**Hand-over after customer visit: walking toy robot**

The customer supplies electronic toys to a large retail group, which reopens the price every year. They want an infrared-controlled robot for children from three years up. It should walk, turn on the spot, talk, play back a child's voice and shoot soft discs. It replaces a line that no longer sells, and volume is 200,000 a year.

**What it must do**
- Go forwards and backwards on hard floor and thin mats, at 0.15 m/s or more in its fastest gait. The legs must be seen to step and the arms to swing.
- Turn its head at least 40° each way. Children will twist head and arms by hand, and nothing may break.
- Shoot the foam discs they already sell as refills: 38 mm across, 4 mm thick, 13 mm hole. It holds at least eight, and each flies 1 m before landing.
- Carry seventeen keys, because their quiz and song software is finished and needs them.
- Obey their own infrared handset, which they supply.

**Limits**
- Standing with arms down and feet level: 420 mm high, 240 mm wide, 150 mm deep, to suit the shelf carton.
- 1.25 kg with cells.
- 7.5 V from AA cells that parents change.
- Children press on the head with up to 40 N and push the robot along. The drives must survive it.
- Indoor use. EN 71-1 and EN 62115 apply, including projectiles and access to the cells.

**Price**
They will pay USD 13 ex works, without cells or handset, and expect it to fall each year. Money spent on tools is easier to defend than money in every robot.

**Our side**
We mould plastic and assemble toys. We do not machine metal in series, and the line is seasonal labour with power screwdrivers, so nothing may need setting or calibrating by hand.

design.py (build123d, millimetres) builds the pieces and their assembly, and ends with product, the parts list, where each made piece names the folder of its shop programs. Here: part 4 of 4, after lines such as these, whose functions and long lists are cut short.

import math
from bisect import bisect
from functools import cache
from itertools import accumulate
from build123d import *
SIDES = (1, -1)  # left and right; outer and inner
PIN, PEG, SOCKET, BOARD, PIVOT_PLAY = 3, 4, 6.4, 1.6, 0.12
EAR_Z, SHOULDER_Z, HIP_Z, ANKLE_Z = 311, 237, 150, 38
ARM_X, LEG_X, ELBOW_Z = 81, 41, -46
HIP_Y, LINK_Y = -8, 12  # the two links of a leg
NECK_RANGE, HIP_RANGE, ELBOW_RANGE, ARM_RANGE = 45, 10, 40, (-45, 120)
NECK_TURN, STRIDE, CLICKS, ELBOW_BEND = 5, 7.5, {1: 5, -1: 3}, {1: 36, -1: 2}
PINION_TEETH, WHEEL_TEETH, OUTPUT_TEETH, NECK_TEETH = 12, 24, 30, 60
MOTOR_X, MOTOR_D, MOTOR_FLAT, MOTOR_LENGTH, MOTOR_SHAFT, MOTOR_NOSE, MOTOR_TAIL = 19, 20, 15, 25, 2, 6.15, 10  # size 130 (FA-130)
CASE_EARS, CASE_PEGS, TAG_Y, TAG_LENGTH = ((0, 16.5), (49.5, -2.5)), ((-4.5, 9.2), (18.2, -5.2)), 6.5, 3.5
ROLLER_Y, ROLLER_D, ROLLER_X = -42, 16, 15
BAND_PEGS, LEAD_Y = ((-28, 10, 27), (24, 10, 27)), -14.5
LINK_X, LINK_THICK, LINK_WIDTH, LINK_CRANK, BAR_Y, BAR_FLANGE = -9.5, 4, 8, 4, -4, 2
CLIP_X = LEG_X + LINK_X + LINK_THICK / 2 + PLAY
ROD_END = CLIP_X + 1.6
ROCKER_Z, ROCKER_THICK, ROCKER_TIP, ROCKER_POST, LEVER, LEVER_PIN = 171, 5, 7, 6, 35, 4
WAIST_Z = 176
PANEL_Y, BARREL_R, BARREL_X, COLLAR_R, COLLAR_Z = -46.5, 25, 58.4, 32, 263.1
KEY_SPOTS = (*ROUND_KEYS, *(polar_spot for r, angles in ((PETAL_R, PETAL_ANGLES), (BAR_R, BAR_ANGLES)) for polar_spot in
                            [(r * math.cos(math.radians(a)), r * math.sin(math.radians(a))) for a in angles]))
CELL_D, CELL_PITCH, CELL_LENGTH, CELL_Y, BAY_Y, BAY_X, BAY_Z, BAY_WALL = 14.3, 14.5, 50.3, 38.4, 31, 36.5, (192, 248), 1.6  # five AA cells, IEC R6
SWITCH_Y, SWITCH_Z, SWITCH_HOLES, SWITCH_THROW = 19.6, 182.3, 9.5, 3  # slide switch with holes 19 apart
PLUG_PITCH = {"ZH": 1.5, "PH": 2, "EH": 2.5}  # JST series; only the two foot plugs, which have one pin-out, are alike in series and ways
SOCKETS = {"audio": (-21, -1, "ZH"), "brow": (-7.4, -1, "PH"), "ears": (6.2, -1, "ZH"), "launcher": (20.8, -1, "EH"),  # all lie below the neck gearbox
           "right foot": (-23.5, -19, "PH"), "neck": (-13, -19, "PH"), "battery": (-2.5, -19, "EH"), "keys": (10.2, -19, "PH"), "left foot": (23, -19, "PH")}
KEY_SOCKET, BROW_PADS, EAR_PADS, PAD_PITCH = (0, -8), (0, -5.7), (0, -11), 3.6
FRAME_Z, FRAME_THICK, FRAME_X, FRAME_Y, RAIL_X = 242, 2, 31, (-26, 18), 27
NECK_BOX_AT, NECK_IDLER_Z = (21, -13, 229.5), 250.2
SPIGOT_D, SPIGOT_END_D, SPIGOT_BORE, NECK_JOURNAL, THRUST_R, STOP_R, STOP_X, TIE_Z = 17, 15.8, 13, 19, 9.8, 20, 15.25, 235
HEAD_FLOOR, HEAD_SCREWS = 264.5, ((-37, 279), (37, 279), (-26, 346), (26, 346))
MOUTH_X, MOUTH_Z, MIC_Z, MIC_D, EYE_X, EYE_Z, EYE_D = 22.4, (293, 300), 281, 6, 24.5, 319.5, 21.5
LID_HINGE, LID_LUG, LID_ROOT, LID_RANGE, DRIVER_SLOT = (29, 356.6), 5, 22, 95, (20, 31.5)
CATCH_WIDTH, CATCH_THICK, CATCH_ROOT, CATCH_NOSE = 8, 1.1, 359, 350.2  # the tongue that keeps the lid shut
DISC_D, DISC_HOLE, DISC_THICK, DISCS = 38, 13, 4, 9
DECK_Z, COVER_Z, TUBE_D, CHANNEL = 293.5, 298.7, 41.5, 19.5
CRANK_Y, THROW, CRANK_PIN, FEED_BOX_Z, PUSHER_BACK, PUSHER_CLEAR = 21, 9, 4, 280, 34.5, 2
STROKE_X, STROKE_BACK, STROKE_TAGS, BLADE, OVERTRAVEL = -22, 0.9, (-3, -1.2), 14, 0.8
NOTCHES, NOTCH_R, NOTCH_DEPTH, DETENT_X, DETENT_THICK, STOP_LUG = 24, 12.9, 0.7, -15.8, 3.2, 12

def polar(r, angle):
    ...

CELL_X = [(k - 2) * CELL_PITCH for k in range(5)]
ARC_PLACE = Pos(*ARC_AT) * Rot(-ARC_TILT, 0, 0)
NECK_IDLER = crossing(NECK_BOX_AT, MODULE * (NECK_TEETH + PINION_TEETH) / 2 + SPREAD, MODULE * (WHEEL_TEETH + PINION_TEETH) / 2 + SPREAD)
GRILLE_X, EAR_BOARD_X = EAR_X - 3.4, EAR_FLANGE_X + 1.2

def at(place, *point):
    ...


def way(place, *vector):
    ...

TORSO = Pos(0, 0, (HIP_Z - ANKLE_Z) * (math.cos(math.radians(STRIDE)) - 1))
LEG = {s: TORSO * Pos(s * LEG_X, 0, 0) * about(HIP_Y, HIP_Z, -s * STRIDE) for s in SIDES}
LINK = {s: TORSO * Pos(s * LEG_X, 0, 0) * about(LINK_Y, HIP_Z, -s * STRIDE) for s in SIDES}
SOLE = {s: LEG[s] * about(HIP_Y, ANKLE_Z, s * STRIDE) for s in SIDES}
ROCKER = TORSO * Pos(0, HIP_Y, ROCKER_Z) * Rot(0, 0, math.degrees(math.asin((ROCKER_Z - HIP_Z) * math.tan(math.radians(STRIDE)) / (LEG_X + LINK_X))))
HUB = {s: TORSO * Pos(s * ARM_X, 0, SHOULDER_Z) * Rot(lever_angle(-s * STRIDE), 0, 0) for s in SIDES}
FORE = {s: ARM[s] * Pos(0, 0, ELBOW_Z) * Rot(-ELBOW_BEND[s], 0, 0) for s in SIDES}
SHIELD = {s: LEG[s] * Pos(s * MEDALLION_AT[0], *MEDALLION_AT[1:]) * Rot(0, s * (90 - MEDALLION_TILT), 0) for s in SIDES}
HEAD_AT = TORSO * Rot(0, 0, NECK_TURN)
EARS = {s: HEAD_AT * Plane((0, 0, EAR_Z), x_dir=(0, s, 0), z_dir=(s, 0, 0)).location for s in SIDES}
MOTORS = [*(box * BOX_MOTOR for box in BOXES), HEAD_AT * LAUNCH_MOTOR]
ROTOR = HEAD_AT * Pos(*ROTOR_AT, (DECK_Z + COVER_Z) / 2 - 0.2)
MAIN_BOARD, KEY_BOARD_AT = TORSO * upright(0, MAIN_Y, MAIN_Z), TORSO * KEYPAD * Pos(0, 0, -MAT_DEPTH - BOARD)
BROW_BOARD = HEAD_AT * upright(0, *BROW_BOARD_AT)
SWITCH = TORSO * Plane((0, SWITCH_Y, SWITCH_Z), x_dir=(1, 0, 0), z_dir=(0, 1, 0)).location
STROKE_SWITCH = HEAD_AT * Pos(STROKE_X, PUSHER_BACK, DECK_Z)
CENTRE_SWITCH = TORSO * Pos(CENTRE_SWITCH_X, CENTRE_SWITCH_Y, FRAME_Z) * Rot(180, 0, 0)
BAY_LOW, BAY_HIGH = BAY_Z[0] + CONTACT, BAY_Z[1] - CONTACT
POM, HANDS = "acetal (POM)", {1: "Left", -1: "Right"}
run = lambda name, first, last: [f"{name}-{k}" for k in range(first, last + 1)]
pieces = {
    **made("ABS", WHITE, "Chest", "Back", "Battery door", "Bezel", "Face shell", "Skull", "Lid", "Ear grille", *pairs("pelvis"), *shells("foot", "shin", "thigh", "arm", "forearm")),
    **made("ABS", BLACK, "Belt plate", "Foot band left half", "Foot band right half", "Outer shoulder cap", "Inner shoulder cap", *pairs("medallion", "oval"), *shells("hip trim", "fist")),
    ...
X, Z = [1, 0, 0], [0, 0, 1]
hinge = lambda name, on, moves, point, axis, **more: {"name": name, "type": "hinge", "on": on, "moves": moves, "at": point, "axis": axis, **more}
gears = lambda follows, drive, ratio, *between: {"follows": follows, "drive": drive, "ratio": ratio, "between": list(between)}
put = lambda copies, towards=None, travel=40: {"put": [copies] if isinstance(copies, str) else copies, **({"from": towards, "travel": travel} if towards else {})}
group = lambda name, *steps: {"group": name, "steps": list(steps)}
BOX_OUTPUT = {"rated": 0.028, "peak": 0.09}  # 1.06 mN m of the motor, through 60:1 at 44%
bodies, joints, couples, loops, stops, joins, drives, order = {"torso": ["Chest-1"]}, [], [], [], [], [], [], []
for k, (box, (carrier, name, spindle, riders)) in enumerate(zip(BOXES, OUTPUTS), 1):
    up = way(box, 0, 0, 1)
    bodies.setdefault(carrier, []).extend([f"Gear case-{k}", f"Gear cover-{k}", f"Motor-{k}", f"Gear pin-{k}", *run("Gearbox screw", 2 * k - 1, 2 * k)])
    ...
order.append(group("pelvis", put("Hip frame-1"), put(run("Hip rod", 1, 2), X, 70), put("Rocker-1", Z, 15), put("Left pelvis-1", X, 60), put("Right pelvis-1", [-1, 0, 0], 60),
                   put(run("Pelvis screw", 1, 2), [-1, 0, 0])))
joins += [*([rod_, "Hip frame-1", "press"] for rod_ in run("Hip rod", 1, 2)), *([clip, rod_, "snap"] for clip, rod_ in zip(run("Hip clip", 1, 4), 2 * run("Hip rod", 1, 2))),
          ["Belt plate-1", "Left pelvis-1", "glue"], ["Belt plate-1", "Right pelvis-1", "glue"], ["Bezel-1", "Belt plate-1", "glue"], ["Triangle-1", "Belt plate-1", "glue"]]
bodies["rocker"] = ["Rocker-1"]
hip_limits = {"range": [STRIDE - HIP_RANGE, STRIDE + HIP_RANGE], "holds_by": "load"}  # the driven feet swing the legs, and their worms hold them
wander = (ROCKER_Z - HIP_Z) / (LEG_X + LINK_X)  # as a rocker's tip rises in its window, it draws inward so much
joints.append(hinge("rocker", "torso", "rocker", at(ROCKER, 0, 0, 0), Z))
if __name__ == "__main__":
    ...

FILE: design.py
    for k, s in enumerate(SIDES, 1):
        hand, side, out, inward = HANDS[s], HANDS[s].lower(), [s, 0, 0], [-s, 0, 0]
        outer, inner = (lambda name: f"{hand} outer {name}-1"), (lambda name: f"{hand} inner {name}-1")
        two, raised = (lambda name: run(name, 2 * k - 1, 2 * k)), CLICKS[s] * 360 / NOTCHES
        outer_band, inner_band = [f"Foot band {half} half-{k}" for half in ("left", "right")][::s]
        bodies[f"{side} foot"] += [outer("foot"), inner("foot"), outer_band, inner_band, f"Roller axle-{k}", *two("Ankle pin"), *run("Foot screw", 3 * k - 2, 3 * k)]
        bodies |= {f"{side} leg": [f"Leg bar-{k}", outer("shin"), inner("shin"), outer("thigh"), inner("thigh"), f"{hand} medallion-1", f"Shin jewel-{k}",
                                   outer("hip trim"), inner("hip trim"), *two("Shin screw"), *two("Thigh screw")],
                   f"{side} link": [f"Leg link-{k}"], f"{side} lever": [f"Arm lever-{k}", f"Detent-{k}", f"Detent screw-{k}"],
                   f"{side} upper arm": [outer("arm"), inner("arm"), f"Outer shoulder cap-{k}", f"Inner shoulder cap-{k}", f"Elbow friction ring-{k}", *two("Arm screw")],
                   f"{side} forearm": [outer("forearm"), inner("forearm"), outer("fist"), inner("fist"), f"{hand} oval-1", f"Arm jewel-{k}", f"Forearm screw-{k}"],
                   **{f"{side} roller {n}": [copy] for n, copy in enumerate(two("Roller"), 1)}}
        joints += [hinge(f"{side} hip", "torso", f"{side} leg", at(LEG[s], s * LINK_X, HIP_Y, HIP_Z), X, **(hip_limits if s > 0 else {})),
                   hinge(f"{side} link", "torso", f"{side} link", at(LINK[s], s * LINK_X, LINK_Y, HIP_Z), X),
                   hinge(f"{side} ankle", f"{side} leg", f"{side} foot", at(SOLE[s], s * LINK_X, HIP_Y, ANKLE_Z), X),
                   *(hinge(f"{side} roller {n}", f"{side} foot", f"{side} roller {n}", at(SOLE[s], 8 * e, ROLLER_Y, ROLLER_D / 2), X) for n, e in enumerate(SIDES, 1)),
                   hinge(f"{side} arm swing", "torso", f"{side} lever", at(HUB[s], s * (BARREL_X - ARM_X - 1), 0, 0), X),
                   hinge(f"{side} shoulder", f"{side} lever", f"{side} upper arm", at(HUB[s], s * (DETENT_X - 3), 0, 0), X,
                         range=[raised - end for end in ARM_RANGE[::-1]], holds_by=[f"Detent-{k}", inner("arm")]),
                   hinge(f"{side} elbow", f"{side} upper arm", f"{side} forearm", at(FORE[s], 0, 0, 0), X,
                         range=[ELBOW_BEND[s] - ELBOW_RANGE, ELBOW_BEND[s]], holds_by=[f"Elbow friction ring-{k}", outer("forearm")])]
        loops += [{"between": [f"{side} link", f"{side} foot"], "at": at(SOLE[s], s * LINK_X, LINK_Y, ANKLE_Z), "axis": X},
                  {"between": [f"{side} leg", "rocker"], "type": "slot", "at": at(ROCKER, s * (LEG_X + LINK_X), 0, 0), "axis": X, "along": way(LEG[s], -s * wander, 0, 1)},
                  {"between": [f"{side} leg", f"{side} lever"], "type": "slot", "at": at(HUB[s], s * (LEG_X + LINK_X - ARM_X), 0, -LEVER), "axis": X, "along": way(LEG[s], 0, 0, 1)}]
        stops += [{"joint": f"{side} shoulder", "at": raised - end, "between": [inner("arm"), f"Detent-{k}"]} for end in ARM_RANGE]
        stops += [{"joint": f"{side} elbow", "at": ELBOW_BEND[s] - end, "between": [outer("forearm"), outer("arm")]} for end in (0, ELBOW_RANGE)]
        drives.append({"joint": f"{side} wheels", "by": [f"Motor-{k}", f"Motor shaft-{k}"], **BOX_OUTPUT, "speed": 900})
        joins += [[a, b, "glue"] for a, b in (
            (outer_band, outer("foot")), (inner_band, inner("foot")), (f"{hand} medallion-1", outer("shin")), (f"Shin jewel-{k}", f"{hand} medallion-1"),
            (outer("hip trim"), outer("thigh")), (inner("hip trim"), inner("thigh")), (f"Outer shoulder cap-{k}", outer("arm")), (f"Inner shoulder cap-{k}", inner("arm")),
            (f"{hand} oval-1", outer("forearm")), (f"Arm jewel-{k}", outer("forearm")), (outer("fist"), inner("fist")))]
        joins += [[pin, outer("foot"), "press"] for pin in two("Ankle pin")]
        order += [group(f"{side} leg", put(outer("foot")), put(f"@gearbox {k}", inward, 50), put(two("Gearbox screw"), inward), put([f"Roller axle-{k}", *two("Ankle pin")], inward, 45),
                        *(put(copy, inward, 45) for copy in two("Roller")[::s]), put([f"Leg bar-{k}", f"Leg link-{k}"], inward, 20), put(inner("foot"), inward, 40),
                        put(run("Foot screw", 3 * k - 2, 3 * k), inward), put(outer_band, out), put(inner_band, inward),
                        put(outer("shin"), out), put(inner("shin"), inward), put(two("Shin screw"), inward), put(outer("thigh"), out), put(inner("thigh"), inward),
                        put(two("Thigh screw"), inward), put(outer("hip trim"), out), put(inner("hip trim"), inward),
                        put(f"{hand} medallion-1", way(SHIELD[s], 0, 0, 1), 15), put(f"Shin jewel-{k}", way(SHIELD[s], 0, 0, 1), 10)),
                  group(f"{side} fist", put(outer("fist")), put(inner("fist"), inward, 20)),
                  group(f"{side} forearm", put(outer("forearm")), put(f"{hand} oval-1", out, 15), put(f"Arm jewel-{k}", out, 10), put(f"@{side} fist", inward),
                        put(inner("forearm"), inward), put(f"Forearm screw-{k}", inward)),
                  group(f"{side} outer arm", put(outer("arm")), put(f"Outer shoulder cap-{k}", out, 30), put(f"Elbow friction ring-{k}", inward, 20), put(f"@{side} forearm", inward)),
                  group(f"{side} arm", put(inner("arm")), put(f"Inner shoulder cap-{k}", inward, 25), put(f"Arm lever-{k}", inward, 20), put(f"Detent-{k}", out, 20),
                        put(f"Detent screw-{k}", out), put(f"@{side} outer arm", out, 50), put(two("Arm screw"), inward))]
    stops += [{"joint": "left hip", "at": STRIDE + e * HIP_RANGE, "between": ["Leg bar-1", shell]} for e, shell in zip(SIDES, ("Chest-1", "Back-1"))]

    # Neck, head and launcher
    ahead, behind, down = way(HEAD_AT, 0, -1, 0), way(HEAD_AT, 0, 1, 0), [0, 0, -1]
    discs = [f"{('Yellow', 'Pink')[k % 2]} disc-{k // 2 + 1}" for k in range(DISCS)]
    # The neck gear turns with the head only until its clutch slips, and the eight upper discs lie loose, each by itself
    bodies["head"] += ["Neck spigot-1", "Neck gear-1", "Face shell-1", "Skull-1", "Left eye-1", "Right eye-1", "Front visor-1", "Rear visor-1", "Brow light-1", "Lid pin-1",
                       "Brow board-1", "Microphone-1", "Launcher deck-1", "Launcher cover-1", "Bumper-1", "Stroke switch-1", "Switch blade-1", "Motor-5",
                       *run("Head screw", 1, 4), *run("Brow screw", 1, 2), *run("Deck screw", 1, 3), *run("Ear screw", 1, 4),
                       *(f"{name}-{k}" for name in ("Ear ring", "Ear grille", "Speaker", "Ear board") for k in (1, 2))]
    bodies |= {"neck idler": ["Compound gear-5"], "lid": ["Lid-1"], "rotor": ["Motor shaft-5", "Rotor-1", "Rotor tyre-1"], "pusher": ["Pusher-1"], "disc": discs[:1], "stack": discs[1:], "knob": ["Switch knob-1"]}
    joints += [hinge("neck", "torso", "head", at(TORSO, 0, 0, COLLAR_Z - 1), Z, range=[-NECK_RANGE - NECK_TURN, NECK_RANGE - NECK_TURN]),
               hinge("neck idler", "torso", "neck idler", at(TORSO, *NECK_IDLER, NECK_IDLER_Z), Z),
               hinge("lid", "head", "lid", at(HEAD_AT, 0, *LID_HINGE), way(HEAD_AT, -1, 0, 0), range=[0, LID_RANGE], holds_by=["lid catch", "Launcher cover-1"]),
               hinge("launch rotor", "head", "rotor", at(ROTOR, 0, 0, 0), Z),
               {"name": "pusher", "type": "slide", "on": "head", "moves": "pusher", "at": at(HEAD_AT, 0, CRANK_Y, DECK_Z + 2), "axis": ahead},
               # The pusher brings the lowest disc to the rotor, which throws it: the shot is a free flight
               {"name": "shot", "type": "slide", "on": "pusher", "moves": "disc", "at": at(HEAD_AT, 0, 0, DECK_Z + 2), "axis": ahead, "range": [0, 120], "comes_out": True},
               {"name": "load", "type": "slide", "on": "head", "moves": "stack", "at": at(HEAD_AT, 0, 0, COVER_Z + 15), "axis": Z, "range": [0, 125], "loose": True, "after": {"lid": LID_RANGE}},
               {"name": "power", "type": "slide", "on": "torso", "moves": "knob", "at": at(SWITCH, 0, 0, 0), "axis": X, "range": [-SWITCH_THROW, 0]}]
    couples += [gears("neck idler", "neck", -NECK_TEETH / PINION_TEETH, "Compound gear-5", "Neck gear-1"),
                gears("neck pinion", "neck idler", -WHEEL_TEETH / PINION_TEETH, "Neck pinion-1", "Compound gear-5")]
    loops.append({"between": ["pusher", "feed crank"], "type": "slot", "at": at(HEAD_AT, 0, CRANK_Y + THROW, DECK_Z + 1.5), "axis": Z, "along": way(HEAD_AT, 1, 0, 0)})
    stops += [*({"joint": "neck", "at": e * NECK_RANGE - NECK_TURN, "between": ["Neck spigot-1", "Back-1"]} for e in SIDES),
              *({"joint": "lid", "at": end, "between": ["Lid-1", f"{half} visor-1"]} for end, half in ((0, "Front"), (LID_RANGE, "Rear"))),
              *({"joint": "power", "at": end, "between": ["Switch knob-1", "Power switch-1"]} for end in (-SWITCH_THROW, 0))]
    drives += [{"joint": "neck", "by": ["Motor-3", "Motor shaft-3"], "rated": 0.09, "peak": 0.12, "speed": 90},  # the clutch slips at the peak
               {"joint": "feed crank", "by": ["Motor-4", "Motor shaft-4"], **BOX_OUTPUT, "speed": 540},  # slowed to a stroke and a half a second
               {"joint": "launch rotor", "by": ["Motor-5", "Motor shaft-5"], "rated": 0.001, "peak": 0.004, "speed": 54000}]
    # Tyres and bumper are stretched over their seats
    joins += [*([a, b, "press"] for a, b in (("Gear pin-5", "Neck frame-1"), ("Lid pin-1", "Rear visor-1"), ("Motor-5", "Launcher cover-1"), ("Rotor-1", "Motor shaft-5"),
                                             ("Rotor tyre-1", "Rotor-1"), ("Bumper-1", "Launcher deck-1"), *zip(run("Tyre", 1, 4), run("Wheel", 1, 4)))),
              *([a, b, "glue"] for a, b in (("Left eye-1", "Face shell-1"), ("Right eye-1", "Face shell-1"), ("Front visor-1", "Face shell-1"), ("Rear visor-1", "Skull-1"),
                                            ("Brow light-1", "Face shell-1"), ("Microphone-1", "Face shell-1"), ("Stroke switch-1", "Launcher deck-1"), ("Chest arc-1", "Chest-1"),
                                            ("Centre switch-1", "Neck frame-1"),
                                            *((f"Ear grille-{k}", f"{name}-{k}") for k in (1, 2) for name in ("Ear ring", "Speaker")))),
              *([upper, lower, "rests"] for upper, lower in zip(discs[2:], discs[1:]))]
    order += [*(group(f"ear {k}", put(f"Ear ring-{k}"), *(put(copies, way(EARS[s], 0, 0, -1), 25) for copies in (
                  f"Ear grille-{k}", f"Speaker-{k}", f"Ear board-{k}", run("Ear screw", 2 * k - 1, 2 * k)))) for k, s in enumerate(SIDES, 1)),
              group("rotor", put("Rotor-1"), put("Rotor tyre-1", Z, 10)),
              group("magazine", put("Launcher cover-1"), put(["Motor-5", "Motor shaft-5"], Z, 30), put("@rotor", down, 15)),
              group("launcher", put("Launcher deck-1"), put("@gearbox 4", down, 25), put(run("Gearbox screw", 7, 8), down), put(["Bumper-1", "Pusher-1"], Z, 15),
                    put(["Stroke switch-1", "Switch blade-1"], Z, 15), put("@magazine", Z, 20), put(run("Deck screw", 1, 3), Z)),
              group("face", put("Face shell-1"), put(["Left eye-1", "Right eye-1"], ahead, 10), put("Front visor-1", Z, 45), put("Brow light-1", Z, 25),
                    put(["Microphone-1", "Brow board-1"], behind, 50), put(run("Brow screw", 1, 2), behind)),
              group("neck drive", put("Neck frame-1"), put("Gear pin-5", Z, 20), put("Compound gear-5", Z, 20), put("@gearbox 3", down, 30), put(run("Gearbox screw", 5, 6), down),
                    put("Neck pinion-1", Z, 15), put(["Centre switch-1", "Switch blade-2"], down, 15)),
              group("head", put("Skull-1"), put("Rear visor-1", Z, 45), put("Neck spigot-1", ahead, 25), put("@launcher", ahead, 50), put("@ear 1", ahead), put("@ear 2", ahead), put("@face", ahead, 60),
                    put(run("Head screw", 1, 4), behind), *(put(copy, Z, 70) for copy in discs), put("Lid-1", Z, 15),
                    put("Lid pin-1", way(HEAD_AT, 1, 0, 0), 20), put("Neck gear-1", down, 20), put("@neck drive", down, 20))]

    # Torso
    FRONT, REAR = [0, -1, 0], [0, 1, 0]
    contacts, keys = run("Bridge contact", 1, 4) + run("End contact", 1, 2), run("Round key", 1, 11) + run("Petal key", 1, 4) + run("Bar key", 1, 2)
    pills = run("Contact pill", 1, len(KEY_SPOTS))
    # Each key sinks 1 on its dome, and is no joint here; the tags of the contacts are twisted behind the bay's floor once they are pressed in
    joins += [*([copy, "Back-1", "press"] for copy in contacts + ["Door insert-1"]), *(["Contact mat-1", copy, "overmould"] for copy in pills), *([copy, "Contact mat-1", "press"] for copy in keys)]
    sprung = [[copy, f"Cell spring-{k}"] for k, copy in enumerate(contacts[4:5] + contacts[:4], 1)]
    joins += [[*unit, "crimp"] for unit in sprung]
    # The back lies in a nest; legs, arms and head are laid into it and plugged in, and the chest closes it
    order += [group("back", put("Back-1"), *(put(unit, REAR, 25) for unit in sprung + contacts[5:]), put("Door insert-1", REAR, 10), put(["Power switch-1", "Switch knob-1"], FRONT),
                    put(run("Switch screw", 1, 2), FRONT), put("Main board-1", FRONT), put(run("Main board screw", 1, 4), FRONT)),
              group("keypad", put("Contact mat-1"), put(pills, REAR, 5), put(keys, FRONT, 10)),
              group("chest", put("Chest-1"), put("Chest arc-1", way(ARC_PLACE, 0, -1, 0), 25), put("@keypad", REAR, 50), put("Key board-1", REAR, 50), put(run("Key board screw", 1, 4), REAR)),
              group("legs", put("@pelvis"),
                    *({"put": [f"@{HANDS[s].lower()} leg"], "path": [[s * (ROD_END - CLIP_X + LINK_THICK + 0.3), 0, 0], way(LEG[s], 0, 0, -100)]} for s in SIDES),
                    *(put(run("Hip clip", first, first + 1), way(LEG[s], 0, 0, 1), 65) for first, s in zip((1, 3), SIDES))),
              put("@back"), put("@legs", FRONT, 110),
              *({"put": [f"@{HANDS[s].lower()} arm"], "turn": {"at": at(HUB[s], 0, 0, -LEVER), "axis": X, "angle": 20}, "path": [[6 * s, 0, 0], [0, -20, 0], [40 * s, 0, 0]]} for s in SIDES),
              put("@head", FRONT, 140), {"put": ["Cable tie-1"], "in_place": "tied"}, {"put": ["@chest"], "path": [[0, -53, 0], [0, 0, 200]]}, put(run("Torso screw", 1, 6), REAR, 50),
              *(put(copy, FRONT, 20) for copy in ("Belt plate-1", "Bezel-1", "Triangle-1")), *(put(copy, REAR, 25) for copy in run("Cell", 1, 5)), put("Retaining washer-1", REAR, 10),
              {"put": ["Battery door-1"], "path": [[-3, 0, 0], [0, 20, 0]]}, put("Door screw-1", REAR, 15)]

    # ------------------------------------------------------------ Wiring
    # Rails: VM, 7.5 V and up to 2 A, from five AA cells in series through the slide switch, a resettable fuse and a reverse-polarity switch;
    #   3.3 V, 0.3 A, from the main board's regulator, for controller, memory and amplifier; AWAKE, 3.3 V and 2 mA, from a pin of the controller.
    # AWAKE feeds the microphone and the switches' pull-ups, and enables the bridges and, on "brow", the receiver's regulator. It is off in sleep, which the keys end.
    # Foot and neck motors: a DRV8220 bridge each (1.76 A), on the sockets "left foot", "right foot" and "neck". All motors get 6 V at most, by pulse width.
    # Launch and feed motors: a MOSFET and a freewheel diode each, on "launcher". Lamps: one MOSFET, on "ears", "brow" and "keys".
    # Each motor has a resettable fuse of its own, which holds 0.35 A and trips at 0.7 A, under the 1.1 A of a stall.
    # Inputs: the neck's centre switch on "neck", stroke switch on "ears", infrared receiver on "brow", microphone on "audio" beside the two speakers in series,
    #   and the seventeen keys on "keys". The stop key turns all drives off through the controller; the slide switch cuts them.
    def cable(colour, *stretches, d=0.9):
        """Each stretch is a body, its place, and points there."""
        stations = [(body, (place * Pos(*point)).position) for body, place, *points in stretches for point in points]
        ways = [(b - a).normalized() for (_, a), (_, b) in zip(stations, stations[1:])]
        ways = [ways[0], *((a + b).normalized() for a, b in zip(ways, ways[1:])), ways[-1]]
        return {"d": d, "finish": f"{colour} plastic", "through": [[body, [round(v, 2) for v in point], [round(v, 3) for v in to]] for (body, point), to in zip(stations, ways)]}

    def socket(name, place=0):
        """Out of a socket of the main board, so many pitches from its middle."""
        x, y, series = SOCKETS[name]
        return "torso", MAIN_BOARD, *((x + PLUG_PITCH[series] * place, y, BOARD + z) for z in (4, 8))

    bundle = (polar(0.62 * math.sqrt(k + 0.5), 137.5 * k) for k in range(20))

    def neck(name, place):
        """From a socket in a slack loop through the cable tie, and up the spigot."""
        x, y = next(bundle)
        plug = socket(name, place)
        return plug, ("torso", TORSO, ((plug[-1][0] + x) / 2, 8, 221), (x, y + 1.5, 229), (x, y, TIE_Z), (x, y, FRAME_Z)), ("head", HEAD_AT, (x, y, HEAD_FLOOR))

    def to_ear(s, y):
        """From the spigot past the feed gearbox and round the edge of the deck."""
        start = ((8, y, 269.6), (19, y, 269.4), (27, y, 275)) if s > 0 else ((-8, y, 273), (-20, y, 280))
        return "head", HEAD_AT, *start, (s * 32, y, 286.5), (s * 42, y, 292)

    tag = lambda body, motor, s, *approach: (body, motor, *((s * TAG_Y + x, y, z - MOTOR_LENGTH - TAG_LENGTH) for x, y, z in (*approach, (0, 0, 0.6))))
    head, torso = (lambda *points: ("head", HEAD_AT, *points)), (lambda *points: ("torso", TORSO, *points))
    tag_y, switch_y, speaker_x = BAY_Y - 4, SWITCH_Y - 8.3, GRILLE_X - 6.9
    cables = [cable("red", torso((CELL_X[4], tag_y, BAY_HIGH), (32, 23.5, 248), (36.5, 20.5, 240), (36.5, 19.5, 205), (27, 16, 190), (9, switch_y, 189), (4, switch_y, 186), (4, switch_y, SWITCH_Z))),
              cable("red", socket("battery", -0.5), torso((-2, 10.5, 193), (0, switch_y, 187), (0, switch_y, SWITCH_Z))),
              cable("black", socket("battery", 0.5), torso((-5, 9.5, 193), (-18, 15, 189), (-27, 23, 189.5), (CELL_X[0], tag_y, BAY_LOW))),
              *(cable("grey", socket("keys", k), torso((8 + k, 3, 198 + k), (1 - k, -17, 202 + k)),
                      ("torso", KEY_BOARD_AT, *((KEY_SOCKET[0] - 2 * k, KEY_SOCKET[1], z) for z in (-10, -4)))) for k in (-2.5, -1.5, -0.5, 0.5, 1.5, 2.5)),
              *(cable("grey", *neck("brow", k), to_ear(-1, -7 + k), head((-42, -10 + k, 305), (-29 + k, -19, 322), (-11 + k, -23.5, 328 - k)),
                      ("head", BROW_BOARD, *((PAD_PITCH * k, BROW_PADS[1], z) for z in (-2.8, 0)))) for k in (-2, -1, 0, 1, 2)),
              cable("yellow", head((-speaker_x, 2.5, EAR_Z), (-46, 4, EAR_Z), (-25, 21, EAR_Z), (0, 27, EAR_Z), (25, 21, EAR_Z), (46, 4, EAR_Z), (speaker_x, 2.5, EAR_Z)))]
    for e, colour in zip(SIDES, ("red", "black")):
        for k, s in enumerate(SIDES):
            side, x = HANDS[s].lower(), e / 2
            cables.append(cable(colour, socket(f"{side} foot", e / 2), torso((s * 16 + x, 7, 191), (s * 14 + x, 5, WAIST_Z + 3), (s * 15 + x, 5.5, 168), (s * 24, 6.5 + x, 158.5)),
                                (f"{side} leg", LEG[s], (-s * 8, 6 + x, 158), (-s * 2.5, 4.5 + x, 155), (-s * 1.5, 3 + x, 146), (0, 3 + x, 125), (0, 3 + x, 100), (x, -10, 76), (x, -13, 58)),
                                (f"{side} foot", SOLE[s], (x, LEAD_Y, 45), (x, LEAD_Y - 2, 35)), tag(f"{side} foot", MOTORS[k], e, (4, 0, -3.5))))
            cables.append(cable(colour, *neck("ears", 1 - s - e / 2), to_ear(s, 2 + e / 2),
                                ("head", EARS[s], *((-e * PAD_PITCH / 2, EAR_PADS[1] + dy, EAR_BOARD_X + dz) for dy, dz in ((-1, -4.5), (0, 0))))))
        cables += [cable(colour, socket("neck", -1 - e / 2), torso((-18 - e, 5, 201), (-24, -14 - 5 * e, 214)), tag("torso", MOTORS[2], e, (0, 7, 0))),
                   cable("white", socket("neck", 1 - e / 2), torso((-14, 9 + e / 2, 203), (-27, 7 + e / 2, 214), (-28, 9 + e, 234)),
                         ("torso", CENTRE_SWITCH, (-13, STROKE_TAGS[e < 0], 2), (-9, STROKE_TAGS[e < 0], 2))),
                   cable(colour, *neck("launcher", -1 - e / 2), to_ear(1, -4 + e / 2), head((43, -7 + e / 2, 305), (41, -10 + e / 2, 325), (32 - 4 * e, -15.5 - 2.5 * e, 335)),
                         tag("head", MOTORS[4], -e, (0, 0, -3))),
                   cable(colour, *neck("launcher", 1 - e / 2), head((-8 + e / 2, -8, 273), (-8 + e / 2, -22, 272.5), (-2, -31 + e / 2, 272.5)), tag("head", MOTORS[3], -e, (0, 4.5, -3))),
                   cable(colour, *neck("audio", 1 - e / 2), head((-9 + e / 2, -7, 275), (-11 + e / 2, -24, 277), (-7 + e / 2, -33, 280), (e, -36.8, MIC_Z), (e, -39.8, MIC_Z))),
                   cable("white", *neck("ears", -2 - e / 2), head((-12, 3 + e / 2, 275), (-27, 18 + e / 2, 284), (-36, 27 + e, 290)),
                         ("head", STROKE_SWITCH, (-13, STROKE_TAGS[e > 0], 2), (-9, STROKE_TAGS[e > 0], 2))),
                   cable("yellow", *neck("audio", -1 - e / 2), to_ear(e, -1.5), head((e * 44, -2.5, 304), (e * 49, -2.5, EAR_Z - 0.5), (e * speaker_x, -2.5, EAR_Z)))]

    step = lambda hip, seconds, **more: {"move": {"left hip": hip, **more}, "seconds": seconds}
    product = {
        "name": "Powerman walking, disc-firing toy robot", "yearly": 200000,
        "pieces": pieces, "bodies": bodies, "joins": joins, "joints": joints, "stops": stops, "loops": loops, "couples": couples, "drives": drives, "cables": cables, "order": order,
        "limbs": [{"name": "lid catch", "of": "Lid-1", "box": [[-CATCH_WIDTH / 2, 1 - TUBE_D / 2, CATCH_NOSE - 2], [CATCH_WIDTH / 2, 4 - TUBE_D / 2, CATCH_ROOT - 0.5]],
                   "at": at(HEAD_AT, 0, 2.3 - TUBE_D / 2, CATCH_ROOT - 0.5), "axis": way(HEAD_AT, 1, 0, 0), "range": [0, 5]}],
        "followers": [{"joint": "lid catch", "between": ["lid catch", "Launcher cover-1"], "toward": -1}],
        "bends": [["Detent-1", "Left inner arm-1"], ["Detent-2", "Right inner arm-1"], ["Switch blade-1", "Pusher-1"], ["Switch blade-2", "Neck spigot-1"]],
        "rolls": {"along": FRONT, "wheels": [["left wheels", "Tyre-1", "Tyre-2"], ["right wheels", "Tyre-3", "Tyre-4"],
                                             *([f"{side} roller {n}", f"Roller-{2 * k + n}"] for k, side in enumerate(("left", "right")) for n in (1, 2))]},
        "show": [{"light": True, "seconds": 0.3}, step(2 * STRIDE, 0.8, roll=30), step(0, 0.8, roll=60), step(2 * STRIDE, 0.8, roll=90), step(STRIDE, 0.5, roll=105),
                 {"move": {"neck": -45, "right shoulder": -45, "right elbow": -30}, "seconds": 0.8}, {"move": {"neck": 30, "left shoulder": 75, "left elbow": 25}, "seconds": 1},
                 {"move": {"feed crank": 180, "launch rotor": 720}, "seconds": 0.5, "steady": True}, {"move": {"shot": 120, "feed crank": 360, "launch rotor": 1440}, "seconds": 0.5, "steady": True}],
        "spec": {"grams": 985, "size": [210, None, 363], "volts": 7.5, "use": "toy"}}
